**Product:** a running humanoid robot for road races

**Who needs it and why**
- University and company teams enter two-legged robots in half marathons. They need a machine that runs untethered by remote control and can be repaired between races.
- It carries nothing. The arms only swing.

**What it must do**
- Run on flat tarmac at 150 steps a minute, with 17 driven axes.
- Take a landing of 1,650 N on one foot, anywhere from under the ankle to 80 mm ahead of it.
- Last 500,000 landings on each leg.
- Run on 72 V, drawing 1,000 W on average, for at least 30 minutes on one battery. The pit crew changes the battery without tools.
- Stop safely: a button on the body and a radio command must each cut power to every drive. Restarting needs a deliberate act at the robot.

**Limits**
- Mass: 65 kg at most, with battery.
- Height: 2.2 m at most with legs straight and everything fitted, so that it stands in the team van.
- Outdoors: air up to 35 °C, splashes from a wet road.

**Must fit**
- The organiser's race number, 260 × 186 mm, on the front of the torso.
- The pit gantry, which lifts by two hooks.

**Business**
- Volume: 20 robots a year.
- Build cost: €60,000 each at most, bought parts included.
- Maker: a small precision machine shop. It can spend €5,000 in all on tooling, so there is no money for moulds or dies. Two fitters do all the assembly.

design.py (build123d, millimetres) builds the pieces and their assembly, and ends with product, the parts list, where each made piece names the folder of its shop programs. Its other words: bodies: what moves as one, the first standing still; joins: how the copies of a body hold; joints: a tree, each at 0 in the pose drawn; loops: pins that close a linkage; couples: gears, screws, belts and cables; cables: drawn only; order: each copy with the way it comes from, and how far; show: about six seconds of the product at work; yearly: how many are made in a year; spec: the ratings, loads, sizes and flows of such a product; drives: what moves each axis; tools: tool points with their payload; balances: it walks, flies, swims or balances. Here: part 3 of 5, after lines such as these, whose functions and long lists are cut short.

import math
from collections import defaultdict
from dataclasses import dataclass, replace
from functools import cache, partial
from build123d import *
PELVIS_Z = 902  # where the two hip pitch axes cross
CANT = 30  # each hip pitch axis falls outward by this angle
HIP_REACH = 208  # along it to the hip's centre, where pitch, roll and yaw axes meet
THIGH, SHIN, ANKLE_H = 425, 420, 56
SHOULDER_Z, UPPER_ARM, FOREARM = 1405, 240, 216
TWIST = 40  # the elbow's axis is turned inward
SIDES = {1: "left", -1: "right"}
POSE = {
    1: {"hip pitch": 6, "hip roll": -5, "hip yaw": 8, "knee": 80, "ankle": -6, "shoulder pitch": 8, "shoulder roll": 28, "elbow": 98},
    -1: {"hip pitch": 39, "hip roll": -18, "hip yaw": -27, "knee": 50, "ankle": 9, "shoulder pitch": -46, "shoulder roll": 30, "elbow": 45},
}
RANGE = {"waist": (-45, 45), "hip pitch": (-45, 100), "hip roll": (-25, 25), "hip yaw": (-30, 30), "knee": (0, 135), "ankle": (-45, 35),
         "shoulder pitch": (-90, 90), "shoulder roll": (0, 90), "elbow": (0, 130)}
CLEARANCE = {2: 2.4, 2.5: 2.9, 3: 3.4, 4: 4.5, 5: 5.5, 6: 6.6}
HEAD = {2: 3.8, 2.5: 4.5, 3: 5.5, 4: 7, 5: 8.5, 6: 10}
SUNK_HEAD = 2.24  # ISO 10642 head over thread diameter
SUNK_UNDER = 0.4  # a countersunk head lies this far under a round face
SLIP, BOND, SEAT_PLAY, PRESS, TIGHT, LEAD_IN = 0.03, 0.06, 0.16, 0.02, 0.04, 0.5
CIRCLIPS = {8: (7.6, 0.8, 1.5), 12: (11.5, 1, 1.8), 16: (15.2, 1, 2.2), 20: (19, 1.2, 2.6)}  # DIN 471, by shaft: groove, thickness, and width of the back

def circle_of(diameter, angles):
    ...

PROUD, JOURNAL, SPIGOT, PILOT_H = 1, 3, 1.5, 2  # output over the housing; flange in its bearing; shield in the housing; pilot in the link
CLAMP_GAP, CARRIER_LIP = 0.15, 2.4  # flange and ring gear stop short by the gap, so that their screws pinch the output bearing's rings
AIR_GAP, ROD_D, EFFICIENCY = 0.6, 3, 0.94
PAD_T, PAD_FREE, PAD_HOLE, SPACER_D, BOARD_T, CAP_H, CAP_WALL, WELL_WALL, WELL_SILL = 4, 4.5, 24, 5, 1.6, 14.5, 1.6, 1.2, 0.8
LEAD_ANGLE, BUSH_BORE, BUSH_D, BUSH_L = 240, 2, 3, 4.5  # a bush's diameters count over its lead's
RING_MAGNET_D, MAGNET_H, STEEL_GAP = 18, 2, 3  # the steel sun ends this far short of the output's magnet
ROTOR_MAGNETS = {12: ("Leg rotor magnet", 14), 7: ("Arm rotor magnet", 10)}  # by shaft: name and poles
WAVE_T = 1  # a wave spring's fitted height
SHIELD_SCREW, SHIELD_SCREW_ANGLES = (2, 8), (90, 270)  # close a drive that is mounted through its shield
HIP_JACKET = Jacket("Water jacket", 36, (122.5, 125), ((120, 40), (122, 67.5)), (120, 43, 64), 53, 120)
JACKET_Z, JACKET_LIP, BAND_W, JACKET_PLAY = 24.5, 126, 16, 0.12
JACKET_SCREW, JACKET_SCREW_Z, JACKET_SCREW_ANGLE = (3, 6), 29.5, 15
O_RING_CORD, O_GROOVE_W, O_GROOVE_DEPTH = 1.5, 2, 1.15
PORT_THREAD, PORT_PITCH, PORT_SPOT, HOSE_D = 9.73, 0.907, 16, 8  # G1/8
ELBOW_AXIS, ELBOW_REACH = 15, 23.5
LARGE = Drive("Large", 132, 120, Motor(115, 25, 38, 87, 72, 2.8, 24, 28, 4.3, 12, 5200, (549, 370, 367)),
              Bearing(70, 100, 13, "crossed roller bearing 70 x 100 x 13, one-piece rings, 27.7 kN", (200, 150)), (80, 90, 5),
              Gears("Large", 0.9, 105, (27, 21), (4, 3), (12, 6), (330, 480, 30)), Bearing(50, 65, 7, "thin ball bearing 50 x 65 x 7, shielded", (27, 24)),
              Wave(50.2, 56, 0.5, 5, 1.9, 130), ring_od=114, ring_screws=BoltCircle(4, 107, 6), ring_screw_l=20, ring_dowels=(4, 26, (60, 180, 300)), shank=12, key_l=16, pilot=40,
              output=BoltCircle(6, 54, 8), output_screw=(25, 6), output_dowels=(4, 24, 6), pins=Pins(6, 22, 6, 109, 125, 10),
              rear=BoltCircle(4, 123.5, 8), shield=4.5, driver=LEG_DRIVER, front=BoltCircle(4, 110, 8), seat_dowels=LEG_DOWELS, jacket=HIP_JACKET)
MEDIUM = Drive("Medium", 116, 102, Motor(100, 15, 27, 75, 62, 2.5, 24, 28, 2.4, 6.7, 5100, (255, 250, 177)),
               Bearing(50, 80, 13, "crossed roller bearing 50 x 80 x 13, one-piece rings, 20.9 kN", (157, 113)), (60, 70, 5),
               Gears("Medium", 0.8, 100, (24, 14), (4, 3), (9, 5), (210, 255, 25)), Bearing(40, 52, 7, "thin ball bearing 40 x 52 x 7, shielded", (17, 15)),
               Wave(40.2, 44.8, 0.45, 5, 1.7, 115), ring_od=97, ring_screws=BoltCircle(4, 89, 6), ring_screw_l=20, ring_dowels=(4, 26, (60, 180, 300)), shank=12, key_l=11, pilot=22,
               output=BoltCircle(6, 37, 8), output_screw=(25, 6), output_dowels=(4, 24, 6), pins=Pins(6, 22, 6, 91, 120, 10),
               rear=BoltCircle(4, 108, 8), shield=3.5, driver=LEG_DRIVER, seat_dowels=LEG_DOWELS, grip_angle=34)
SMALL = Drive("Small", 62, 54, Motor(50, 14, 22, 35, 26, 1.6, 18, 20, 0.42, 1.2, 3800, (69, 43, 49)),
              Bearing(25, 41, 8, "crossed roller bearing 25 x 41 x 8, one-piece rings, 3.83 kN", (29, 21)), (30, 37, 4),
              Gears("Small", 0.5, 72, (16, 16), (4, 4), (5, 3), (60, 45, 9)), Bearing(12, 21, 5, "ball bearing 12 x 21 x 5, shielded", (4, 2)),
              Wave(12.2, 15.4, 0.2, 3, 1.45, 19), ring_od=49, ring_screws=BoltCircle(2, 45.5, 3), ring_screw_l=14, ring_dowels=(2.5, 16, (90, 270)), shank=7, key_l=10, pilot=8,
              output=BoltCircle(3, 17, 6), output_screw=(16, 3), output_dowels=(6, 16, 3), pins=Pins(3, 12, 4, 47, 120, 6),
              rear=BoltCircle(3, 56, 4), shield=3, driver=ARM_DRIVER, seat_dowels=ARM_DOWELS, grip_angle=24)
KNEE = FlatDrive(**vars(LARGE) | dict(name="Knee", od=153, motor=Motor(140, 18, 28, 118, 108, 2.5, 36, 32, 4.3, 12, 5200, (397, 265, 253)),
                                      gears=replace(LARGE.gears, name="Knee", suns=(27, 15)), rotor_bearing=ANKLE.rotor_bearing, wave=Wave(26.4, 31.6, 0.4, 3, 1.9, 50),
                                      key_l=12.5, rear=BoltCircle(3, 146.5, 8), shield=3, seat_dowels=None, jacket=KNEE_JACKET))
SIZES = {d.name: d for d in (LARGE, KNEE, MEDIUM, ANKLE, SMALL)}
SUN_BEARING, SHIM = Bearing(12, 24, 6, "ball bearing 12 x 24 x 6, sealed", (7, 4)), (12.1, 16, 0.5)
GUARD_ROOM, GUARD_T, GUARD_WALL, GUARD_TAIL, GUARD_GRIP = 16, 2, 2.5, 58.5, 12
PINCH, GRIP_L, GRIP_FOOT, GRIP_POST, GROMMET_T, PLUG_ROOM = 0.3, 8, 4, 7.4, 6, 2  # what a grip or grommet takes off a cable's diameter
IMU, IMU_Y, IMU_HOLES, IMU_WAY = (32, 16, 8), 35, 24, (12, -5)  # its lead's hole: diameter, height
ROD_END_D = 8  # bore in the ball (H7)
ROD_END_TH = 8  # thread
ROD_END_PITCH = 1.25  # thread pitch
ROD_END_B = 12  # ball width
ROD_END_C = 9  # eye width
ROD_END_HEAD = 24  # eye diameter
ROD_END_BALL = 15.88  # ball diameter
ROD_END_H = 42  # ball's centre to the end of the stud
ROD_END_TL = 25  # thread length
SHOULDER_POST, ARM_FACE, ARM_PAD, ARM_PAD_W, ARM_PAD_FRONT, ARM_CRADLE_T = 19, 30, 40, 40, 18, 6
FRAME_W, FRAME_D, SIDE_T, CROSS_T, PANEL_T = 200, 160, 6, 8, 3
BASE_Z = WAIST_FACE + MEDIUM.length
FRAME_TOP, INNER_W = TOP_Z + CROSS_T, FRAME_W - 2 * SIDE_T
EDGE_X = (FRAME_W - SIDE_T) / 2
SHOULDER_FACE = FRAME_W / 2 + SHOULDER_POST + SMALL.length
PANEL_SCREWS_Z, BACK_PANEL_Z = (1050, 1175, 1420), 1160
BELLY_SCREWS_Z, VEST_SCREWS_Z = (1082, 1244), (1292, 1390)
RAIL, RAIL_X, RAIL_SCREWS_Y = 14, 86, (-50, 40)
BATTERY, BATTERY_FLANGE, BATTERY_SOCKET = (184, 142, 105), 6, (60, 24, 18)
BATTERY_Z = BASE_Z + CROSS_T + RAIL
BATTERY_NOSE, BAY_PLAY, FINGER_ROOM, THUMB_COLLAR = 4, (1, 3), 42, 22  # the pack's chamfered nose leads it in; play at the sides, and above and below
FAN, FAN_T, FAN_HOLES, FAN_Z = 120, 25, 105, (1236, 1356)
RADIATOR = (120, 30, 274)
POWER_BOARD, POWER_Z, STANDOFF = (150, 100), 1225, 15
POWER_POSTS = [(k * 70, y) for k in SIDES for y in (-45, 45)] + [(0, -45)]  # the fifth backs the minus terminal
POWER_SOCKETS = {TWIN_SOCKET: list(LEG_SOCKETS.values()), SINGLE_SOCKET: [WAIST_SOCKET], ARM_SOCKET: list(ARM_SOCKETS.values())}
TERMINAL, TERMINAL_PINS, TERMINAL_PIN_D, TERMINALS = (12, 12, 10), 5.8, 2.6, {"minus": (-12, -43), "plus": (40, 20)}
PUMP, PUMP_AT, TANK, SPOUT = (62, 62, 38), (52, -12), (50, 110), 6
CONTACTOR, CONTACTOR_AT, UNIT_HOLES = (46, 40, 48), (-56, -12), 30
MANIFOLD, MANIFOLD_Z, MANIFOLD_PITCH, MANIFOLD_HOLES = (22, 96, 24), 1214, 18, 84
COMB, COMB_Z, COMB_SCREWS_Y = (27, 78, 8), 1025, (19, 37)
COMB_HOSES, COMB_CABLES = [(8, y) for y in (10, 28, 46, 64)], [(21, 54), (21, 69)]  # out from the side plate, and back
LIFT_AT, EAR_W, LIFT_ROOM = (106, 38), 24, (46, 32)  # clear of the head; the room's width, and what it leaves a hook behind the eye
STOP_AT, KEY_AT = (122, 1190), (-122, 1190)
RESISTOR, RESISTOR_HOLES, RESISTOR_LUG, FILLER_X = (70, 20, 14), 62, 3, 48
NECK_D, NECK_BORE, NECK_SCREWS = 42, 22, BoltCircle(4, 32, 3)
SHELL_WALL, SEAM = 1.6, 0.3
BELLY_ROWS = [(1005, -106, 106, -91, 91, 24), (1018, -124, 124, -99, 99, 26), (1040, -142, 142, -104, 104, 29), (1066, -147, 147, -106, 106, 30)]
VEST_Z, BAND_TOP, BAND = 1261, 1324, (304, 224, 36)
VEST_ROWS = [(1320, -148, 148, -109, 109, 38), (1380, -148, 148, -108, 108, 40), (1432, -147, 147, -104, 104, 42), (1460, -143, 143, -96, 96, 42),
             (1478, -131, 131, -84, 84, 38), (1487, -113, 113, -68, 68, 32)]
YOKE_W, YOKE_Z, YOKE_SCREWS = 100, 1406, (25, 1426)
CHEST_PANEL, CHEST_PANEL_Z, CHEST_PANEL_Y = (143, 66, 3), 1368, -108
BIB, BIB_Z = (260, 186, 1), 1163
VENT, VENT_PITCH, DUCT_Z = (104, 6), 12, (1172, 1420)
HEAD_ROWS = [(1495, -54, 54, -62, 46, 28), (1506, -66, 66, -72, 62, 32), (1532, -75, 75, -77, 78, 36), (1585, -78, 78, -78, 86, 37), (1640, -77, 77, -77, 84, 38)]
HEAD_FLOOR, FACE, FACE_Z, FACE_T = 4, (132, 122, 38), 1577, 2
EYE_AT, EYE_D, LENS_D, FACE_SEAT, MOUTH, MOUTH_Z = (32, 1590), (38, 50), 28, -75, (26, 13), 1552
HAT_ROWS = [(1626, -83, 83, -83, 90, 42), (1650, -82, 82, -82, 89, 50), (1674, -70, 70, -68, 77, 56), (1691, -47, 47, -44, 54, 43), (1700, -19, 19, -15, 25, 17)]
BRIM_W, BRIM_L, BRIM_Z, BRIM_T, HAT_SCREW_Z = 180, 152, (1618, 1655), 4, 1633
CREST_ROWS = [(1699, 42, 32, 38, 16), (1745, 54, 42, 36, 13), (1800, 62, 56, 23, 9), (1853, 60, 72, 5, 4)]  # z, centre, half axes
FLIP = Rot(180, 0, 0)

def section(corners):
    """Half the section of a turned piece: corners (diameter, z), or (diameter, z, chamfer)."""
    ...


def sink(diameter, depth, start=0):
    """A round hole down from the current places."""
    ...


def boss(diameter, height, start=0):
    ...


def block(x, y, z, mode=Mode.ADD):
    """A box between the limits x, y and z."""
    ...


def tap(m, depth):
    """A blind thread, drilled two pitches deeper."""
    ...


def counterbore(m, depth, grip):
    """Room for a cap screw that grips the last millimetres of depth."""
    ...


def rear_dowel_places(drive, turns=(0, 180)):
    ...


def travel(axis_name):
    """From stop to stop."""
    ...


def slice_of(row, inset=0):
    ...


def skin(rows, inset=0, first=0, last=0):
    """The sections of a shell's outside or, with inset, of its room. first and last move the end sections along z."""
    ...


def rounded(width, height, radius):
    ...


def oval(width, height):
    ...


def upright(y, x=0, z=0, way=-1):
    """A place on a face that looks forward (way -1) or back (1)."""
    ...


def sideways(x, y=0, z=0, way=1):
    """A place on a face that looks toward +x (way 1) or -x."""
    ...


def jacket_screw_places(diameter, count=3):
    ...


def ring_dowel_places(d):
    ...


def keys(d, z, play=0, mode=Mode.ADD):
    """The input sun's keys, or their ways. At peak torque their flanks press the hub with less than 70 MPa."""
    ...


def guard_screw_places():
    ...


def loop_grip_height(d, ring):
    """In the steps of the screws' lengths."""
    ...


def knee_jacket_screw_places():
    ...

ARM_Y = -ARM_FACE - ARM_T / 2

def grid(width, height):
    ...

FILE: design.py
@cache
def make_cable_comb():
    """Grips a side's hoses and feeds where they leave the belly: the hoses snap in before it is screwed on, the feeds from outside."""
    width, length, height = COMB
    with BuildPart() as part:
        extrude(Pos(width / 2, length / 2 + 0.5, 0) * rounded(width, length - 1, 3), height / 2, both=True)
        for places, mouth in ((COMB_HOSES, 0), (COMB_CABLES, width)):
            for x, y in places:
                with Locations((x, y, height / 2)):
                    sink(HOSE_D - PINCH, height)
                block((x, mouth), (y + 0.6 - HOSE_D / 2, y - 0.6 + HOSE_D / 2), (-height, height), Mode.SUBTRACT)
        with Locations(*[sideways(width, y) for y in COMB_SCREWS_Y]):
            counterbore(3, width, 14)
    return part.part


@cache
def make_power_board():
    with BuildPart() as part:
        extrude(rounded(*POWER_BOARD, 3), BOARD_T)
        with Locations((0, 0, BOARD_T)):
            with Locations(*POWER_POSTS):
                sink(3.2, BOARD_T)
            for socket, spots in POWER_SOCKETS.items():
                with Locations(*[Pos(x, y) * Rot(0, 0, angle) * Pos(*pole) for x, y, angle in spots for pole in socket.poles]):
                    sink(socket.plug.pole_d, BOARD_T)
            with Locations(*TERMINALS.values()), Locations(*grid(TERMINAL_PINS, TERMINAL_PINS)):
                sink(TERMINAL_PIN_D, BOARD_T)
    return part.part


NECK_L = HEAD_ROWS[0][0] - FRAME_TOP


@cache
def make_neck():
    with BuildPart() as part:
        revolve(section([(NECK_BORE, 0), (NECK_D, 0, LEAD_IN), (NECK_D, NECK_L, LEAD_IN), (NECK_BORE, NECK_L)]), Axis.Z)
        with Locations(*[p * FLIP for p in NECK_SCREWS.places], *[Pos(0, 0, NECK_L) * p for p in NECK_SCREWS.places]):
            tap(4, 11)
    return part.part


# ---- Torso covers. way: -1 for the front half, 1 for the back
def shell_screw_places(way, heights):
    """Where a cover's posts stand: on a panel, or on the side plates' edges."""
    return [upright(way * (FRAME_D / 2 + PANEL_T * (way < 0 or z > BACK_PANEL_Z)), k * EDGE_X, z, way) for z in heights for k in SIDES]


def thumb_screw_places():
    return [upright(FRAME_D / 2 + BATTERY_FLANGE, k * RAIL_X, BATTERY_Z - RAIL / 2, 1) for k in SIDES]


def vents(z_from, z_to):
    for z in range(z_from, z_to, VENT_PITCH):
        extrude(upright(FRAME_D / 2, 0, z, 1) * rounded(*VENT, VENT[1] / 2 - 0.1), 40, mode=Mode.SUBTRACT)


def duct_walls():
    """Left standing in the back covers, round the fans, so that warm air leaves by the vents and isn't drawn in again"""
    outline = [Pos(0, sum(DUCT_Z) / 2) * rounded(FAN + 2 * wall, DUCT_Z[1] - DUCT_Z[0] + 2 * wall, 4 + wall) for wall in (SHELL_WALL, 0)]
    extrude(upright(FRAME_D / 2 + PANEL_T + 0.5, way=1) * (outline[0] - outline[1]), 40, mode=Mode.SUBTRACT)


def belly(way):
    rim, face, inside = BELLY_ROWS[-1], BELLY_ROWS[-1][4], skin(BELLY_ROWS, SHELL_WALL, SHELL_WALL)
    places, height = shell_screw_places(way, BELLY_SCREWS_Z), VEST_Z - SEAM - rim[0]
    with BuildPart() as room:
        loft(inside)
        extrude(inside[-1], height)
        duct_walls()
    with BuildPart() as part:
        loft(skin(BELLY_ROWS))
        extrude(slice_of(rim), height)
        add(room.part, mode=Mode.SUBTRACT)
        for place in places:
            with Locations(place):
                boss(10, face - abs(place.position.Y) - 1)
        if way > 0:
            for x, y in ((STOP_AT[0], face - 3), (EDGE_X + 5, FRAME_D / 2 + PANEL_T + SEAM)):  # a foot that takes a blow on the stop button to the frame
                block((EDGE_X - 3, x), (y, face - 1), (STOP_AT[1] - 10, STOP_AT[1] + 10))
            with Locations(*[upright(face - 3, *at, 1) for at in (STOP_AT, KEY_AT)]):
                boss(28, 3)
                sink(16.2, 9, -4)  # stop button and key switch
                sink(23, 12)
            vents(BACK_PANEL_Z + 28, BELLY_SCREWS_Z[1] + 8)
            bay = rounded(BATTERY[0] + 2 * BAY_PLAY[0], BATTERY[2] + RAIL + 2 * BAY_PLAY[1], 3)
            extrude(upright(FRAME_D / 2 - 1, 0, BATTERY_Z + (BATTERY[2] - RAIL) / 2, 1) * bay, 40, mode=Mode.SUBTRACT)
            with Locations(*[p * Pos(0, 0, 30) for p in thumb_screw_places()]):
                sink(FINGER_ROOM, 36)
        for k in SIDES:  # cable and hose ways, which also let the cooling air in
            extrude(Pos(k * 112, 35, BELLY_ROWS[0][0] - 1) * rounded(36, 98, 10), 40, mode=Mode.SUBTRACT)
        with Locations((0, 0, BASE_Z)):
            sink(MEDIUM.od + 3, 20)
        block((-200, 200), (way * SEAM / 2, -way * 200), (0, 2000), Mode.SUBTRACT)
        with Locations(*[upright(way * face, p.position.X, p.position.Z, way) for p in places]):
            sink(CLEARANCE[3], 30)
    return part.part


@cache
def make_belly_front():
    return belly(-1)


@cache
def make_belly_back():
    return belly(1)


def vest(way):
    places, top = shell_screw_places(way, VEST_SCREWS_Z), VEST_ROWS[-1][0]
    with BuildPart() as room:
        extrude(Pos(0, 0, VEST_Z) * rounded(BAND[0] - 2 * SHELL_WALL, BAND[1] - 2 * SHELL_WALL, BAND[2] - SHELL_WALL), BAND_TOP - VEST_Z - 3.5)
        loft(skin(VEST_ROWS, SHELL_WALL, -1, -SHELL_WALL))
        duct_walls()
    with BuildPart() as part:
        extrude(Pos(0, 0, VEST_Z) * rounded(*BAND), BAND_TOP - VEST_Z)
        chamfer(part.edges().group_by(Axis.Z)[-1], 2)
        loft(skin(VEST_ROWS))
        if way < 0:
            extrude(upright(CHEST_PANEL_Y + 8, 0, CHEST_PANEL_Z) * rounded(CHEST_PANEL[0] + 5, CHEST_PANEL[1] + 5, 8), 8 + CHEST_PANEL[2])
        add(room.part, mode=Mode.SUBTRACT)
        for place in places:
            with Locations(place):
                boss(10, 27.5 if place.position.Z < BAND_TOP else 23.6)
        with Locations(*[p * Pos(0, 0, 40) for p in places]):
            counterbore(3, 40, 18)
        with Locations(*[sideways(k * 160, 0, SHOULDER_Z, k) for k in SIDES]):
            sink(SMALL.od + 5, 40)
        with Locations((0, 0, top + 1)):
            sink(NECK_D + 2, 8)
        if way < 0:
            block((-YOKE_W / 2, YOKE_W / 2), (-200, -NECK_D / 2 - 8), (YOKE_Z, top + 1), Mode.SUBTRACT)
            extrude(upright(CHEST_PANEL_Y + 4, 0, CHEST_PANEL_Z) * rounded(CHEST_PANEL[0] + 5, CHEST_PANEL[1] + 5, 8), 4)
            extrude(upright(CHEST_PANEL_Y, 0, CHEST_PANEL_Z) * rounded(CHEST_PANEL[0] + 1, CHEST_PANEL[1] + 1, 6.5), 9, mode=Mode.SUBTRACT)
        else:
            vents(VEST_Z + 13, FAN_Z[1] + FAN // 2)
            extrude(sideways(0, 38, SHOULDER_Z - 2) * rounded(44, 14, 6), 160, both=True, mode=Mode.SUBTRACT)  # the arms' cable ways
            for k in SIDES:  # the lifting eyes stand free in these
                extrude(Pos(k * LIFT_AT[0], 0, FRAME_TOP) * rounded(LIFT_ROOM[0], 2 * (LIFT_AT[1] + LIFT_ROOM[1]), 10), top + 1 - FRAME_TOP, mode=Mode.SUBTRACT)
        block((-200, 200), (way * SEAM / 2, -way * 200), (0, 2000), Mode.SUBTRACT)
    return part.part


@cache
def make_vest_front():
    return vest(-1)


@cache
def make_vest_back():
    return vest(1)


def yoke_screw_places():
    return [upright(-FRAME_D / 2 - PANEL_T, k * YOKE_SCREWS[0], YOKE_SCREWS[1]) for k in SIDES]


@cache
def make_yoke():
    """The pale collar in the vest's neck opening."""
    with BuildPart() as part:
        loft(skin(VEST_ROWS, 0.5, 0, -0.5))
        loft(skin(VEST_ROWS, 4, -1, -4), mode=Mode.SUBTRACT)
        block((SEAM - YOKE_W / 2, YOKE_W / 2 - SEAM), (-200, -NECK_D / 2 - 8 - SEAM), (YOKE_Z + SEAM, 2000), Mode.INTERSECT)
        block((-2, 2), (-200, 0), (YOKE_Z + 8, VEST_ROWS[-2][0]), Mode.SUBTRACT)
        with Locations(*yoke_screw_places()):
            boss(10, 19.5)
        with Locations(*[p * Pos(0, 0, 40) for p in yoke_screw_places()]):
            counterbore(3, 40, 12)
    return part.part


@cache
def make_chest_panel():
    with BuildPart() as part:
        extrude(rounded(*CHEST_PANEL[:2], 6), CHEST_PANEL[2])
    return part.part


@cache
def make_bib():
    with BuildPart() as part:
        extrude(rounded(*BIB[:2], 4), BIB[2])
        with Locations(*[(k * EDGE_X, z - BIB_Z, BIB[2]) for k in SIDES for z in BELLY_SCREWS_Z]):
            sink(CLEARANCE[3], BIB[2])
    return part.part


# ---- Head
def face_places():
    return [upright(FACE_SEAT, k * EYE_AT[0], EYE_AT[1]) for k in SIDES]


def face_windows():
    """Seats of the two eyes and the mouth."""
    eyes = [p * oval(EYE_D[0] + 1, EYE_D[1] + 1) for p in face_places()]
    return eyes + [upright(FACE_SEAT, 0, MOUTH_Z) * oval(MOUTH[0] + 1, MOUTH[1] + 1)]


def hat_screw_places():
    return [sideways(k * HEAD_ROWS[-1][2], 0, HAT_SCREW_Z, k) for k in SIDES]


@cache
def make_head_shell():
    with BuildPart() as part:
        loft(skin(HEAD_ROWS))
        loft(skin(HEAD_ROWS, SHELL_WALL, HEAD_FLOOR, 1), mode=Mode.SUBTRACT)
        extrude(upright(FACE_SEAT + 4, 0, EYE_AT[1] - 10) * rounded(2 * EYE_AT[0] + EYE_D[0] + 6, EYE_D[1] + 28, 20), 4)
        for window in face_windows():
            extrude(window, 10, mode=Mode.SUBTRACT)
        with Locations(*face_places()):
            sink(LENS_D + 0.2, 6)
        with Locations(*hat_screw_places()):
            boss(9, 7, -8)
            sink(2.3, 12, -2)
        with Locations((0, 0, HEAD_ROWS[0][0] + HEAD_FLOOR)):
            sink(NECK_BORE, HEAD_FLOOR)
            with Locations(*NECK_SCREWS.places):
                sink(CLEARANCE[4], HEAD_FLOOR)
    return part.part


@cache
def make_face_plate():
    with BuildPart() as part:
        loft(skin(HEAD_ROWS, -FACE_T))
        loft(skin(HEAD_ROWS, -0.06, -0.01, 0.01), mode=Mode.SUBTRACT)
        extrude(upright(0, 0, FACE_Z) * rounded(*FACE), 100, mode=Mode.INTERSECT)
        for window in face_windows():
            extrude(window, 20, both=True, mode=Mode.SUBTRACT)
    return part.part


@cache
def make_eye_ring():
    with BuildPart() as part:
        extrude(oval(*EYE_D), 6)
        with Locations((0, 0, 6)):
            sink(LENS_D + 0.4, 6)
    return part.part


@cache
def make_mouth():
    with BuildPart() as part:
        extrude(oval(*MOUTH), 5.5)
    return part.part


@cache
def make_hat():
    rim, (low, high) = HEAD_ROWS[-1], BRIM_Z
    radius = (BRIM_W**2 / 4 + (high - low) ** 2) / (2 * (high - low))
    arch = upright(-30, 0, high - radius)
    with BuildPart() as brim:
        with Locations(arch):
            boss(2 * radius, BRIM_L)
            sink(2 * (radius - BRIM_T), BRIM_L, -BRIM_L)
        extrude(Pos(0, -BRIM_L / 2, low) * oval(BRIM_W, BRIM_L), 2 * (high - low), mode=Mode.INTERSECT)
    with BuildPart() as part:
        loft(skin(HAT_ROWS))
        add(brim.part)
        z, x, y, a, b = CREST_ROWS[0]
        extrude(Pos(x, y, z) * oval(2 * a + 2, 2 * b + 2), -50)
        extrude(Pos(x, y, z) * oval(2 * a + 1, 2 * b + 1), 20, mode=Mode.SUBTRACT)
        loft(skin(HAT_ROWS, SHELL_WALL, -1, -SHELL_WALL), mode=Mode.SUBTRACT)
        extrude(slice_of(rim, -0.5), BRIM_Z[0] - rim[0], mode=Mode.SUBTRACT)
        for k in SIDES:  # lugs that rest on the head's rim
            block((k * (rim[2] - 5), k * (HAT_ROWS[1][2] - 0.5)), (-20, 20), (rim[0], rim[0] + 3))
        with Locations(*hat_screw_places()):
            boss(10, 6.2, 0.4)
            sink(3.2, 9, -8)
        with Locations(arch * Pos(0, 0, BRIM_L)):
            sink(2 * (radius - BRIM_T) + 1, BRIM_L)
    return part.part

@cache
def make_crest():
    with BuildPart() as part:
        loft([Pos(x, y, z) * oval(2 * a, 2 * b) for z, x, y, a, b in CREST_ROWS])
        loft([Pos(x, y, z - 1) * oval(2 * a - 5, 2 * b - 5) for z, x, y, a, b in CREST_ROWS[:-1]], mode=Mode.SUBTRACT)
    return part.part


# ---- Bought pieces, to their catalogue sizes; but for the screw heads
def tube(bore, od, z0, z1):
    return section([(bore, z0), (od, z0), (od, z1), (bore, z1)])


@cache
def make_ring(bore, od, width):
    """Washers, magnets, spacers, bushes and buffers; solid with no bore."""
    with BuildPart() as part:
        revolve(tube(bore, od, 0, width), Axis.Z)
    return part.part


@cache
def make_screw(standard, m, length):
    top = {"ISO4762": m, "ISO7380": 0.55 * m, "ISO10642": 0, "TAPPING": 0.8 * m}[standard]
    head = {"ISO4762": lambda: [(m, 0), (HEAD[m], 0), (HEAD[m], top, m / 10)],
            "ISO7380": lambda: [(m, 0), (1.75 * m, 0), (1.75 * m, 0.15 * m), (1.4 * m, 0.4 * m), (0.8 * m, top)],
            "ISO10642": lambda: [(m, -(SUNK_HEAD - 1) * m / 2), (SUNK_HEAD * m, 0)],
            "TAPPING": lambda: [(m, 0), (1.93 * m, 0), (1.93 * m, top, m / 4)]}[standard]()
    with BuildPart() as part:
        revolve(section([(0, -length), (m, -length, m / 10), *head, (0, top)]), Axis.Z)
        with BuildSketch(Plane.XY.offset(top)):
            RegularPolygon(0.4 * m if standard == "ISO4762" else 0.3 * m, 6, major_radius=False)
        extrude(amount=-0.45 * m, mode=Mode.SUBTRACT)
    return part.part


@cache
def make_dowel(d, length):
    with BuildPart() as part:
        revolve(section([(0, 0), (d, 0, d / 12), (d, length, d / 12), (0, length)]), Axis.Z)
    return part.part


@cache
def make_hexagon(flats, height, bore):
    with BuildPart() as part:
        with BuildSketch():
            RegularPolygon(flats / 2, 6, major_radius=False)
            Circle(bore / 2, mode=Mode.SUBTRACT)
        extrude(amount=height)
    return part.part


@cache
def make_bearing_ring(b, outer):
    """The rollers or balls are drawn as one ridge on the inner ring."""
    pitch, middle, ridge = (b.bore + b.od) / 2 - 1, b.width / 2, min(b.od - b.bore, 2 * b.width) / 5
    gap = pitch + (0.4 if outer else 0)
    track = [(gap, b.width), (gap, middle + ridge / 2), (gap + ridge, middle), (gap, middle - ridge / 2), (gap, 0)]
    with BuildPart() as part:
        revolve(section([(b.od if outer else b.bore, 0, 0.3), (b.od if outer else b.bore, b.width, 0.3), *track]), Axis.Z)
    return part.part


@cache
def make_wave_spring(w):
    """Its crests lie on the shield, and its troughs 0.3 in the ring that they press."""
    rise, steps = WAVE_T + 0.3 - w.strip, 8
    strip = [Rot(0, 0, 360 * k / steps / w.waves) * Pos(0, 0, -rise * math.sin(math.pi * k / steps) ** 2) * tube(w.bore, w.od, WAVE_T - w.strip, WAVE_T)
             for k in range(steps * w.waves + 1)]
    with BuildPart() as part:
        for k in range(0, steps * w.waves, steps):
            loft(strip[k:k + steps + 1])
    return part.part


@cache
def make_circlip(d):
    root, thickness, back = CIRCLIPS[d]
    with BuildPart() as part:
        with BuildSketch():
            with Locations((-back / 4, 0)):
                Circle(root / 2 + 0.75 * back)
            with Locations(*[(root / 2 + 1.4, k * 1.9) for k in SIDES]):
                Circle(1.6)
                Circle(0.6, mode=Mode.SUBTRACT)
            Circle(root / 2, mode=Mode.SUBTRACT)
            Rectangle(d, 1, align=(Align.MIN, Align.CENTER), mode=Mode.SUBTRACT)
        extrude(amount=thickness)
    return part.part


def make_lead_bush(b):
    return make_ring(b.lead_d + BUSH_BORE, b.lead_d + BUSH_D, BUSH_L)


@cache
def make_shaft_seal(d):
    """Its rubber rim is 0.2 larger than the seat; the lip is drawn as it lies on the flange."""
    bore, od, width = d.seal
    with BuildPart() as part:
        revolve(section([(bore, 0), (od + 0.2, 0), (od + 0.2, width), (od - 2, width), (od - 2, 1), (bore + 2, 1), (bore + 2, width - 1), (bore, width - 1)]), Axis.Z)
    return part.part


@cache
def make_o_ring(bore):
    with BuildPart() as part:
        Torus((bore + O_RING_CORD) / 2, O_RING_CORD / 2)
    return part.part


@cache
def make_stator_stack(d):
    motor = d.motor
    with BuildPart() as part:
        revolve(tube(motor.gap_d, motor.od, d.stack_z, d.stack_z + motor.stack), Axis.Z)
        with Locations((0, 0, d.stack_z + motor.stack / 2)):
            with PolarLocations(motor.gap_d / 2, motor.slots):
                Box(2.4, 1.2, motor.stack, mode=Mode.SUBTRACT)  # slot mouths
    return part.part


@cache
def make_stator_windings(d):
    motor = d.motor
    inside, outside, tall = motor.gap_d + 2.6, motor.od - 2 * motor.rim, (motor.length - motor.stack) / 2
    with BuildPart() as part:
        for root, tip in ((d.stack_z, d.winding_z), (d.stack_z + motor.stack, d.winding_end)):
            revolve(section([(inside, root), (outside, root), (outside, tip, tall / 4), (inside, tip, tall / 4)]), Axis.Z)
    return part.part


@cache
def make_rotor(d):
    motor = d.motor
    with BuildPart() as part:
        revolve(tube(motor.bore, motor.gap_d - 2 * AIR_GAP, d.stack_z - 2, d.stack_z + motor.stack + 2), Axis.Z)
        with Locations((0, 0, d.stack_z + motor.stack / 2)):
            with PolarLocations(motor.gap_d / 2 - AIR_GAP, motor.poles):
                Box(4, 0.5, motor.stack + 4, mode=Mode.SUBTRACT)  # between the magnets
    return part.part


@cache
def make_reducer_ring(d):
    """One ring gear for both stages. Its rim is screwed and dowelled outside the tooth roots, and its lip clamps the output bearing; its back wall carries the rotor's."""
    g, bearing, wall, rim = d.gears, d.rotor_bearing, d.ring_end - 2, d.ring_z + 0.3
    hollow, back = max(bearing.bore - 4, g.sun_d[1] + 0.8), round(g.pitch_d + 2.5 * g.module + 5)
    if d.flat:
        seat, start, top = SUN_BEARING.od, d.sun_bearing_z, d.sun_bearing_z + SUN_BEARING.width - 0.5
        stub = [(seat + 6, d.ring_end - 0.5), (seat + 6, top), (seat, top, 0.3), (seat, start), (seat - 3, start), (seat - 3, wall)]
    else:
        stub = [(bearing.bore + 3, d.ring_end - 0.5), (bearing.bore + 3, d.winding_z), (bearing.bore, d.winding_z), (bearing.bore, d.winding_z + bearing.width),
                (hollow, d.winding_z + bearing.width), (hollow, wall)]
    with BuildPart() as part:
        revolve(section([(d.main.od - 4, d.ring_z), (d.main.od, d.ring_z), (d.main.od, rim), (d.ring_od - SLIP, rim, 0.3), (d.ring_od - SLIP, d.rim_end), (back, d.rim_end),
                         (back, d.ring_end - 0.5), *stub, (g.pitch_d, wall), (g.pitch_d, d.ring_z + 2), (d.main.od - 4, d.ring_z + 2)]), Axis.Z)
        with Locations((0, 0, d.rim_end)):
            with Locations(*d.ring_screws.places):
                sink(d.ring_screws.m, d.rim_end - rim)
            with Locations(*ring_dowel_places(d)):
                sink(d.ring_dowels[0], d.rim_end - rim)
    return part.part


@cache
def make_reducer_carriers(d):
    """Output carrier and planets, the middle sun with its carrier and planets."""
    g, output_z = d.gears, d.ring_z + CARRIER_LIP
    orbits, planets = [(g.pitch_d + sun) / 4 for sun in g.sun_d], [(g.pitch_d - sun) / 2 - 0.4 for sun in g.sun_d]
    with BuildPart() as part:
        boss(d.main.bore + PRESS, d.main.width - JOURNAL, d.carrier_z)
        boss((d.main.bore + d.main.od) / 2 - 2, CARRIER_LIP, d.ring_z)
        boss(g.sun_d[0], d.input_z - output_z - 1, output_z)
        boss(2 * orbits[1] + planets[1] / 3, 1.8, d.input_z - 2)
        with PolarLocations(orbits[0], g.planets[0]):
            boss(planets[0], g.faces[0], output_z)
            with Locations((0, 0, output_z + g.faces[0])):
                sink(0.7 * planets[0], g.faces[0] - 1)
        with PolarLocations(orbits[1], g.planets[1]):
            boss(planets[1], g.faces[1], d.input_z)
            boss(planets[1] / 4, 1, d.input_z - 0.5)
        with Locations(Pos(0, 0, d.carrier_z) * FLIP):
            sink(ROD_D + 0.6, d.input_z - d.carrier_z)
            sink(d.output.circle - 2 * d.output.m, d.main.width - JOURNAL - 1)
        with Locations(*[Pos(0, 0, d.carrier_z) * p * FLIP for p in d.output.places]):
            sink(d.output.m, d.main.width - JOURNAL + 1)
    return part.part


@cache
def make_reducer_sun(d):
    """Its collar stops on the rotor's hub or, in the flat drive, on the bearing before it."""
    sun, shoulder, end = d.gears.sun_d[1] - 0.4, d.input_z + d.gears.faces[1] + 0.3, d.floor_z - STEEL_GAP
    collar, stop = d.shank + 1.2, d.sun_bearing_z if d.flat else d.web[0]
    with BuildPart() as part:
        revolve(section([(ROD_D + 0.6, d.input_z), (sun, d.input_z), (sun, shoulder), (collar, shoulder), (collar, stop), (d.shank, stop), (d.shank, end, 0.3), (ROD_D + 0.6, end)]), Axis.Z)
        keys(d, d.web, 0.2)
    return part.part


@cache
def make_rotor_magnet(shank):
    """A ring of many poles, whose field cancels on the axis, on an aluminium hub that reaches down to the sun."""
    bore, hub, foot = shank + 0.04, shank + 1.5, -2 * STEEL_GAP
    with BuildPart() as part:
        revolve(section([(bore, foot), (hub, foot), (hub, SEAM), (RING_MAGNET_D, SEAM), (RING_MAGNET_D, MAGNET_H), (bore, MAGNET_H)]), Axis.Z)
    return part.part


@cache
def make_knee_rotor_magnet():
    """The same ring on a short aluminium spigot, for the bore of the rotor's hub."""
    bore, foot = KNEE.shank - 3, 0.5 - STEEL_GAP
    with BuildPart() as part:
        revolve(section([(bore, foot), (KNEE.shank, foot), (KNEE.shank, 0), (RING_MAGNET_D, 0), (RING_MAGNET_D, MAGNET_H), (bore, MAGNET_H)]), Axis.Z)
    return part.part


def plug_nose(p):
    """Two cut corners key it."""
    x, y = p.width / 2 - 1, p.thickness / 2 - 1
    return Face(Wire.make_polygon([(x, -y), (x, y), (y / 2 - x, y), (-x, y / 2), (-x, -y / 2), (y / 2 - x, -y)]))


@cache
def make_bus_socket(s):
    with BuildPart() as part:
        block((-s.length / 2, s.length / 2), (-s.width / 2, s.width / 2), (0, s.height))
        for half in s.halves:
            extrude(s.mouth(half) * plug_nose(s.plug), -s.plug.nose, mode=Mode.SUBTRACT)
    return part.part


@cache
def make_plug(p, blind=False):
    """z = 0 is the socket's mouth. A blind one seals the free half of a chain's last socket, and ends its CAN bus."""
    with BuildPart() as part:
        extrude(plug_nose(p), -p.nose)
        extrude(rounded(p.width, p.thickness, 1), 4 if blind else p.hood)
    return part.part


@cache
def make_brake_resistor():
    length, width, height = RESISTOR
    with BuildPart() as part:
        extrude(rounded(length, width, 2), RESISTOR_LUG)
        block((8 - length / 2, length / 2 - 8), (-width / 2, width / 2), (0, height))
        with Locations(*[(k * RESISTOR_HOLES / 2, 0, RESISTOR_LUG) for k in SIDES]):
            sink(CLEARANCE[3], RESISTOR_LUG)
    return part.part


@cache
def make_battery_terminal():
    with BuildPart() as part:
        extrude(rounded(*TERMINAL[:2], 1), TERMINAL[2])
    return part.part


@cache
def make_hose_elbow():
    with BuildPart() as part:
        boss(PORT_THREAD, 6, -6)
        with BuildSketch():
            RegularPolygon(6.5, 6, major_radius=False)
        extrude(amount=5)
        boss(13, 16, 5)
        with Locations(sideways(ELBOW_REACH, 0, ELBOW_AXIS)):
            boss(15, 27, -29.5)
            boss(12, 2.5, -2.5)
            sink(HOSE_D, 18.5)
            sink(5.6, ELBOW_REACH + 2)
        with Locations((0, 0, ELBOW_AXIS)):
            sink(5.6, ELBOW_AXIS + 6)
    return part.part


@cache
def make_rod_end_body():
    with BuildPart() as body:
        with Locations(Location((0, 0, 0), (90, 0, 0))):
            Cylinder(ROD_END_HEAD / 2, ROD_END_C)
        fillet(body.edges().filter_by(GeomType.CIRCLE), ROD_END_C * 0.15)
        with BuildSketch(Plane.XZ):  # half of the neck and stud, turned about z
            with BuildLine():
                Polyline((0, -ROD_END_BALL / 4 - ROD_END_HEAD / 4), (ROD_END_TH * 0.58, -ROD_END_BALL / 4 - ROD_END_HEAD / 4), (ROD_END_TH * 0.56, -ROD_END_HEAD / 2 - ROD_END_PITCH), (ROD_END_TH / 2, ROD_END_TL - ROD_END_H), (ROD_END_TH / 2, ROD_END_PITCH - ROD_END_H), (ROD_END_TH / 2 - ROD_END_PITCH * 0.7, -ROD_END_H), (0, -ROD_END_H), close=True)
            make_face()
        revolve(axis=Axis.Z)
        with Locations(Location((0, ROD_END_C / 2, 0), (90, 0, 0)), Location((0, -ROD_END_C / 2, 0), (90, 0, 0))):
            Cylinder(ROD_END_BALL * 0.35 + ROD_END_HEAD * 0.15, ROD_END_C * 0.1, mode=Mode.SUBTRACT)  # the race lies a little below the eye's faces
        Sphere(ROD_END_BALL / 2 + 0.03, mode=Mode.SUBTRACT)
    return body.part


@cache
def make_rod_end_ball():
    with BuildPart() as ball:
        Sphere(ROD_END_BALL / 2)
        Box(ROD_END_BALL, ROD_END_B, ROD_END_BALL, mode=Mode.INTERSECT)
        with Locations(Location((0, 0, 0), (90, 0, 0))):
            Cylinder(ROD_END_D / 2, ROD_END_B, mode=Mode.SUBTRACT)
    return ball.part


@cache
def make_unit(size, holes, m):
    """A boxed unit that stands on z = 0, with tapped holes underneath."""
    with BuildPart() as part:
        extrude(rounded(*size[:2], 4), size[2])
        with Locations(*[Pos(x, y, 0) * FLIP for x, y in holes]):
            sink(m, 2.5 * m)
    return part.part


@cache
def make_imu():
    with BuildPart() as part:
        extrude(rounded(*IMU[:2], 2), IMU[2])
        with Locations(*[(k * IMU_HOLES / 2, 0, IMU[2]) for k in SIDES]):
            sink(CLEARANCE[3], IMU[2])
    return part.part


PUMP_OUTLET = sideways(-PUMP[0] / 2 - SPOUT, 0, PUMP[2] - 10, -1)
RADIATOR_PORTS = {k: upright(-RADIATOR[1] - SPOUT, k * 20, RADIATOR[2] / 2 - 9) for k in SIDES}


@cache
def make_pump():
    """With its sealed expansion tank on top; the outlet points to -x."""
    with BuildPart() as part:
        add(make_unit(PUMP, UNIT_PAIR, 4))
        boss(*TANK, PUMP[2])
        boss(20, SPOUT, PUMP[2] + TANK[1])
        with Locations(PUMP_OUTLET):
            boss(13, SPOUT, -SPOUT)
    return part.part


@cache
def make_radiator():
    """Its fan side lies on y = 0. The plug on top, the circuit's highest point, fills and bleeds it."""
    width, depth, height = RADIATOR
    with BuildPart() as part:
        block((-width / 2, width / 2), (-depth, 0), (-height / 2, height / 2))
        for z in (-FAN / 2, FAN / 2):
            with Locations(upright(0, 0, z, 1)):
                for k in range(-4, 5):  # air passes between the finned tubes
                    block((k * 10.5 - 4, k * 10.5 + 4), (-FAN / 2 + 4, FAN / 2 - 4), (-depth, 0), Mode.SUBTRACT)
                with Locations(*grid(FAN_HOLES, FAN_HOLES)):
                    sink(4, 9)
        with Locations(*RADIATOR_PORTS.values()):
            boss(13, SPOUT, -SPOUT)
        with Locations((FILLER_X, -depth / 2, height / 2)):
            boss(18, 5)
            sink(6, 3, -5)
    return part.part


@cache
def make_fan_frame():
    with BuildPart() as part:
        extrude(rounded(FAN - 0.5, FAN - 0.5, 6), FAN_T)
        with Locations((0, 0, FAN_T)):
            sink(FAN - 4, FAN_T)
            with Locations(*grid(FAN_HOLES, FAN_HOLES)):
                sink(CLEARANCE[4], FAN_T)
        boss(42, 3, FAN_T - 3)
        boss(8, FAN_T - 6, 4)
        block((2 - FAN / 2 - 1, FAN / 2 - 1), (-2, 2), (FAN_T - 3, FAN_T))
        block((-2, 2), (2 - FAN / 2 - 1, FAN / 2 - 1), (FAN_T - 3, FAN_T))
    return part.part


@cache
def make_fan_rotor():
    with BuildPart() as part:
        revolve(section([(0, 2), (42, 2, 2), (42, FAN_T - 4), (8, FAN_T - 4), (8, 4), (0, 4)]), Axis.Z)
        with Locations(*[Rot(0, 0, k * 360 / 7) * Pos(37, 0, 11.5) * Rot(40, 0, 0) for k in range(7)]):
            Box(36, 20, 1.2)
    return part.part


@cache
def make_battery():
    """Slides in along y on the rails; its flange, at y = 0, carries the handle."""
    width, depth, height = BATTERY
    with BuildPart() as part:
        extrude(upright(0, 0, height / 2) * rounded(width, height, 5), depth)
        chamfer(part.edges().group_by(Axis.Y)[0], BATTERY_NOSE)
        block((-width / 2, width / 2), (0, BATTERY_FLANGE), (-RAIL, height))
        extrude(Pos(0, BATTERY_FLANGE + 12, height / 2) * rounded(120, 44, 12), 16)
        extrude(Pos(0, BATTERY_FLANGE + 4, height / 2) * rounded(96, 40, 6), 16, mode=Mode.SUBTRACT)
        block((-width / 4, width / 4), (-5, BATTERY_FLANGE), (height / 2, height / 2 + 16))
        with Locations(*[upright(BATTERY_FLANGE, k * RAIL_X, -RAIL / 2, 1) for k in SIDES]):
            sink(CLEARANCE[5], BATTERY_FLANGE)
    return part.part


@cache
def make_thumb_screw():
    """Its long collar lifts the head clear of the cover."""
    with BuildPart() as part:
        revolve(section([(0, -12), (5, -12, 0.5), (5, 0), (10, 0), (10, THUMB_COLLAR), (20, THUMB_COLLAR, 0.4), (20, THUMB_COLLAR + 5, 0.4), (0, THUMB_COLLAR + 5)]), Axis.Z)
    return part.part


def manifold_ports():
    return [(k - 1.5) * MANIFOLD_PITCH for k in range(4)]


@cache
def make_manifold():
    """Lies on x = 0: one port on top, four underneath."""
    width, length, height = MANIFOLD
    with BuildPart() as part:
        block((0, width), (-length / 2, length / 2), (-height / 2, height / 2))
        with Locations(Pos(width / 2, 0, height / 2), *[Pos(width / 2, y, -height / 2) * FLIP for y in manifold_ports()]):
            boss(14, 8)
            sink(HOSE_D, 8 + height / 2, -8)
        with Locations(upright(-length / 2 + 14, width / 2)):
            sink(HOSE_D + 2, length - 28)
        with Locations(*[sideways(width, k * MANIFOLD_HOLES / 2) for k in SIDES]):
            sink(CLEARANCE[4], width)
    return part.part


@cache
def make_eye_bolt():
    with BuildPart() as part:
        revolve(section([(0, -13), (8, -13, 0.8), (8, 0), (20, 0), (20, 6, 1), (0, 6)]), Axis.Z)
        with Locations((0, 0, 18.5)):
            Torus(13.5, 4, rotation=(90, 0, 0))
    return part.part


@cache
def make_stop_button():
    with BuildPart() as part:
        revolve(section([(0, -34), (15, -34), (15, -10), (16, -10), (16, 0), (20, 0), (20, 5), (14, 5), (14, 13), (30, 13), (30, 27, 5), (0, 27)]), Axis.Z)
    return part.part


@cache
def make_key_switch():
    with BuildPart() as part:
        revolve(section([(0, -34), (15, -34), (15, -10), (16, -10), (16, 0), (20, 0), (20, 5, 1), (0, 5)]), Axis.Z)
        block((-1.5, 1.5), (-8, 8), (5, 20))
    return part.part


@cache
def make_camera():
    """The lens looks along z; the board lies behind z = 0."""
    with BuildPart() as part:
        revolve(section([(0, 0), (LENS_D, 0), (LENS_D, 9.5, 1), (12, 9.5), (12, 8.5), (0, 8.5)]), Axis.Z)
        block((-16, 16), (-16, 16), (-6, 0))
    return part.part


UNIT_PAIR = tuple((k * UNIT_HOLES / 2, 0) for k in SIDES)


# ---- Putting it together: every copy with its place, its body and its step
PLACES, BODIES = defaultdict(list), defaultdict(list)
JOINS, JOINTS, LOOPS, COUPLES, DRIVES, CASES, SOCKETS, ELBOWS = [], [], [], [], [], {}, {}, {}
BODIES["pelvis"] = []
UP, DOWN, FRONT, BACK = [0, 0, 1], [0, 0, -1], [0, -1, 0], [0, 1, 0]


def copy_of(piece, place, body):
    PLACES[piece].append(place)
    BODIES[body].append(f"{piece}-{len(PLACES[piece])}")
    return BODIES[body][-1]


def spot(place, x=0, y=0, z=0):
    return [round(v, 3) for v in (place * Pos(x, y, z)).position]


def way_of(place, x=0, y=0, z=1):
    return [round(v, 6) for v in (place * Pos(x, y, z)).position - place.position]


class Steps:
    """The order of assembly, of the robot or of a group that is built aside."""

    def __init__(self):
        self.steps = []

    def put(self, copies, way=None, travel=0):
        self.steps.append({"put": copies, **({"from": way, "travel": travel} if way else {})})
        return copies[0] if len(copies) == 1 else copies

    def fit(self, piece, place, body, way=None, travel=0):
        return self.put([copy_of(piece, place, body)], way, travel)

    def take(self, name, group, way=None, travel=0):
        self.steps.append({"group": name, "steps": group.steps})
        self.put([f"@{name}"], way, travel)

    def screws(self, kind, m, length, places, body, beyond=2):
        """Each screw comes in along its own axis; parallel ones share a step."""
        ways = defaultdict(list)
        for place in places:
            ways[tuple(round(v, 4) + 0 for v in way_of(place))].append(copy_of(f"{kind} M{m}x{length}", place, body))
        for way, copies in ways.items():
            self.put(copies, list(way), length + beyond)

    def dowels(self, d, length, tips, body, tight_in):
        """tips: where the dowels end, looking out of their holes."""
        copies = [copy_of(f"Dowel {d}x{length}", tip, body) for tip in tips]
        self.put(copies, way_of(tips[0]), length + 2)
        join("press", *[(dowel, tight_in) for dowel in copies])
        return copies


def join(kind, *pairs):
    JOINS.extend([a, b, kind] for a, b in pairs)


def hinge(name, on, moves, place, axis, travel=None):
    JOINTS.append({"name": name, "type": "hinge", "on": on, "moves": moves, "at": spot(place), "axis": way_of(place, *axis), **({"range": travel} if travel else {})})


def driven(side, axis_name, on, moves, place, axis):
    now = POSE[side][axis_name]
    hinge(f"{SIDES[side]} {axis_name}", on, moves, place, axis, [limit - now for limit in RANGE[axis_name]])


def build_drive(d, joint, case, out, case_body, out_body, turns=None, shield=None, shell=None, jacket=None, clock=0, pins=(), stops=(), dowel_l=None):
    """One drive, on the bench. case and out: its frame as the housing and as the output flange hold it; clock turns the shield, and the socket with it.
    pins, stops: the angles of the bare and of the buffered dowels in its front. dowel_l: for longer dowels in its back."""
    bench, rotor_body, b, size, gears = Steps(), f"{joint} rotor", d.driver, d.name, d.gears.name
    behind, ahead, deep = way_of(case), way_of(case, z=-1), d.length + 5
    longer = d.length - SIZES[size].length  # wider gears move the motor back, in a housing of their own
    own, output, motor = gears if longer else size, LARGE.name if d.flat else size, case * Pos(0, 0, longer)

    def at(z):
        return case * Rot(0, 0, clock) * Pos(0, 0, z)

    def bearing(name, z, outer_body, inner_body):
        return bench.put([copy_of(f"{name} outer ring", at(z), outer_body), copy_of(f"{name} inner ring", at(z), inner_body)], behind, deep)

    def from_front(base, places, z):
        return [base * p * Pos(0, 0, z) * FLIP for p in places]

    CASES[joint] = (d, at(0), case_body)
    shell = bench.fit(shell or f"{own} housing", case, case_body)
    seal = bench.fit(f"{output} shaft seal", at(PROUD + 0.5), case_body, ahead, 10)
    _, main_inner = bearing(f"{output} output bearing", d.bearing_z, case_body, out_body)
    gear_set = [copy_of(f"{gears} reducer ring", case, case_body), copy_of(f"{gears} reducer carriers", out, out_body), copy_of(f"{gears} reducer sun", case, rotor_body)]
    if d.flat:  # this set comes with its input bearing, behind which the keys are fitted
        gear_set += [copy_of("Sun bearing outer ring", at(d.sun_bearing_z), case_body), copy_of("Sun bearing inner ring", at(d.sun_bearing_z), rotor_body),
                     copy_of("Sun shim", at(d.web[0] - SHIM[2]), rotor_body)]
    _, carriers, sun, *_ = bench.put(gear_set, behind, deep)
    bench.dowels(*d.ring_dowels[:2], from_front(case, ring_dowel_places(d), PROUD + d.ring_dowels[1]), case_body, shell)
    bench.screws("Cap screw", d.ring_screws.m, d.ring_screw_l, from_front(case, d.ring_screws.places, d.ring_head_z), case_body)
    if d.jacket:
        for bore, z in reversed(d.jacket.o_rings):
            bench.fit(f"O-ring {bore}", at(z), case_body, ahead, deep)
        bench.fit(d.jacket.name, jacket, case_body, ahead, deep)
        places = knee_jacket_screw_places() if d.flat else jacket_screw_places(JACKET_LIP - 2 * SUNK_UNDER)
        bench.screws("Countersunk screw", *JACKET_SCREW, [jacket * p for p in places], case_body)
    flange = bench.fit(f"{output} output flange", out, out_body, ahead, 15)
    _, length, proud = d.output_dowels
    bench.dowels(d.output.m, length, from_front(out, d.dowel_places, length - proud), out_body, flange)
    if pins or stops:
        places = circle_of(d.pins.circle, pins or stops)
        dowels = bench.dowels(d.pins.d, d.pins.length, from_front(case, places, PROUD + d.pins.length - d.pins.proud), case_body, shell)
        for dowel, place in zip(dowels, from_front(case, places, PROUD) if stops else ()):
            join("glue", (bench.fit(f"{b.name} stop buffer", place, case_body, ahead, 10), dowel))
    stator, _ = bench.put([copy_of(f"{size} stator stack", motor, case_body), copy_of(f"{size} stator windings", motor, case_body)], behind, deep)
    rotor_bearing, rear_z = f"{size} rotor bearing", d.spring_z - d.rotor_bearing.width
    if not d.flat:
        front_outer, _ = bearing(rotor_bearing, d.winding_z, rotor_body, case_body)
    hub = bench.fit(f"{size} rotor hub", motor, rotor_body, behind, deep)
    rotor = bench.fit(f"{size} rotor", motor, rotor_body, behind, deep)
    if d.flat:
        join("press", (bearing(rotor_bearing, rear_z, case_body, rotor_body)[1], hub))
    else:
        join("glue", (front_outer, hub), (bearing(rotor_bearing, rear_z, rotor_body, case_body)[0], hub))
    bench.fit(f"{size} wave spring", at(d.spring_z), case_body, behind, 20)
    back = bench.fit(shield or f"{size} end shield", at(longer), case_body, behind, 20)
    if not d.front:
        bench.screws("Countersunk screw", *SHIELD_SCREW, [at(d.length - 0.1) * p for p in circle_of(d.rear.circle, SHIELD_SCREW_ANGLES)], case_body)
    if dowels := d.seat_dowels:
        bench.dowels(dowels.d, dowel_l or dowels.length, [at(d.length + dowels.proud - dowels.length) * p for p in rear_dowel_places(d)], case_body, shell)
    bush_z = d.floor_z - BUSH_L if d.flat else d.housing_end - SPIGOT
    bushes = bench.put([copy_of(f"{b.name} lead bush", at(bush_z) * p, case_body) for p in b.bushes], behind, 8)
    rod = bench.fit(f"{own} encoder rod", out, out_body, behind, deep)
    disc = bench.fit("Output magnet", at(d.floor_z), out_body, behind, 6)
    ring = bench.fit("Knee rotor magnet" if d.flat else ROTOR_MAGNETS[d.shank][0], at(d.floor_z), rotor_body, behind, 10)
    bench.fit(f"{b.name} thermal pad", at(d.floor_z), case_body, behind, 8)
    bench.put([copy_of("Board spacer", at(d.floor_z) * p, case_body) for p in b.screws.places], behind, 8)
    board = bench.fit(f"{b.name} driver board", at(d.board_z), case_body, behind, 8)
    socket = SOCKETS[joint] = bench.fit(b.socket.name, at(0) * d.socket_seat, case_body, behind, 8)
    if d.flat:
        bench.screws("Cap screw", 2.5, 10, [at(d.board_z + BOARD_T) * p for p in b.screws.places], case_body)
        plug_in(bench, joint)
        join("glue", (bench.fit("Knee grommet", at(d.floor_z) * sideways(GUARD_TAIL - GROMMET_T), case_body, behind, 20), back))
        bench.fit("Knee guard", at(d.floor_z), case_body, behind, 20)  # its rim is bedded in silicone
        bench.screws("Cap screw", 3, 16, [at(d.floor_z + GUARD_GRIP) * p for p in guard_screw_places()], case_body)
    else:
        join("glue", (bench.fit(f"{b.name} drive cap", at(d.floor_z), case_body, behind, 20), back))
        bench.screws("Cap screw", 2.5, 12, [at(d.board_z + BOARD_T + 3.4) * p for p in b.screws.places], case_body)
    if shield:
        bench.screws("Countersunk screw", d.rear.m, 12, [at(d.length) * p for p in d.rear.places], case_body)
    elif d.front:
        screw_to_shield(bench, joint, 0)
    join("press", (seal, shell), (flange, main_inner), (carriers, main_inner), (back, shell))  # these centre; screws and dowels carry the loads
    join("glue", (stator, shell), (rotor, hub), (hub, sun), (rod, flange), (disc, rod), (ring, hub if d.flat else sun), *[(bush, back) for bush in bushes])
    join("solder", (socket, board))  # with the board's other parts, before it is fitted
    sense = 1 if Vector(next(j["axis"] for j in JOINTS if j["name"] == (turns or joint))).dot(Vector(behind)) > 0 else -1
    hinge(rotor_body, case_body, rotor_body, case, (0, 0, sense))
    ratio = round(d.gears.ratio, 3)
    COUPLES.append({"follows": rotor_body, "drive": turns or joint, "ratio": ratio, "between": [sun, carriers], "unit": True})
    DRIVES.append({"joint": joint, "by": [stator, rotor], "rated": round(d.motor.torque * ratio * EFFICIENCY), "peak": round(d.motor.peak * ratio * EFFICIENCY),
                   "speed": round(6 * d.motor.rpm / ratio), "brake": False})
    return bench


def screw_to_output(steps, d, out, body):
    length, grip = d.output_screw
    steps.screws("Cap screw", d.output.m, length, [out * p * Pos(0, 0, -grip) * FLIP for p in d.screw_places], body)


def screw_to_shield(steps, joint, thickness):
    """Through a link of that thickness. Every head bears on metal."""
    (d, case, body), lengths = CASES[joint], {(4, 8): 20, (3, 0): 10, (3, 6): 16, (3, 25): 35}
    steps.screws("Cap screw", d.rear.m, lengths[d.rear.m, thickness], [case * Pos(0, 0, d.length + thickness) * p for p in d.rear.places], body)


def fit_plugs(steps, socket, copy, seat, body, halves, blind=None):
    """Their sprung contacts hold them."""
    for half in halves:
        mouth, name = seat * socket.mouth(half), socket.plug.name
        join("press", (steps.fit(name.replace("plug", "end plug") if half == blind else name, mouth, body, way_of(mouth), socket.plug.nose + 2), copy))


def plug_in(steps, joint, blind=None):
    d, case, body = CASES[joint]
    fit_plugs(steps, d.driver.socket, SOCKETS[joint], case * d.socket_seat, body, d.driver.socket.halves, blind)


def fit_grip(steps, joint, name, ring, screw_l):
    """On a link's ring of that thickness, or on the shield. Its screws hold nothing else, and are only nipped up."""
    d, case, body = CASES[joint]
    seat, height = case * Pos(0, 0, d.length + ring), loop_grip_height(d, ring) if ring else GRIP_FOOT
    steps.fit(name, seat, body, way_of(case) if ring else way_of(case, 1, 0, 0), 25)
    steps.screws("Cap screw", 3, screw_l, [seat * p * Pos(0, 0, height) for p in d.grip_places], body)


def fit_pin(steps, name, d, grip, place, body, tight_in):
    """A headed pin, pressed in, and its circlip."""
    join("press", (steps.fit(name, place, body, way_of(place), grip + 5), tight_in))
    steps.fit(f"Circlip {d}", place * Pos(0, 0, -grip - 0.05) * FLIP, body, way_of(place, z=-1), 5)


def jacket_at(case, first, rear):
    """The jacket turned on its screws so that one port lies at the angle first, and the other toward the rear."""
    turned = case * Rot(0, 0, first)
    return turned if Vector(way_of(turned, 0, 1, 0)).dot(Vector(rear)) > 0 else turned * Rot(0, 0, -HIP_JACKET.port_angle)


def fit_elbows(steps, joint, jacket, body, turns):
    """The upper port first; each elbow is swung round by its angle from the drive's rear."""
    ports = sorted((jacket * p for p in CASES[joint][0].jacket.ports), key=lambda p: -p.position.Z)
    ELBOWS[joint] = [port * Rot(0, 0, 90 + turn) for port, turn in zip(ports, turns)]
    for place in ELBOWS[joint]:
        steps.fit("Hose elbow", place, body, way_of(place), 8)


PELVIS = Pos(0, 0, PELVIS_Z)


def leg_frames(side):
    """Hip, roll link, thigh, shin and foot; all are square to the floor when the robot stands straight."""
    p = POSE[side]
    hip = PELVIS * Rot(0, side * CANT, 0) * Rot(-p["hip pitch"], 0, 0) * Pos(side * HIP_REACH, 0, 0) * Rot(0, -side * CANT, 0)
    roll = hip * Rot(0, -side * p["hip roll"], 0)
    thigh = roll * Rot(0, 0, side * p["hip yaw"])
    shin = thigh * Pos(0, 0, -THIGH) * Rot(p["knee"], 0, 0)
    return hip, roll, thigh, shin, shin * Pos(0, 0, -SHIN) * Rot(-p["ankle"], 0, 0)


def arm_frames(side):
    """Shoulder, upper arm, and the elbow before and after it bends."""
    p = POSE[side]
    shoulder = Pos(side * (SHOULDER_FACE + ARM_PAD), 0, SHOULDER_Z) * Rot(-p["shoulder pitch"], 0, 0)
    upper = shoulder * Rot(0, -side * p["shoulder roll"], 0)
    elbow = upper * Pos(0, ARM_Y, -UPPER_ARM) * Rot(0, 0, -side * TWIST)
    return shoulder, upper, elbow, elbow * Rot(-p["elbow"], 0, 0)
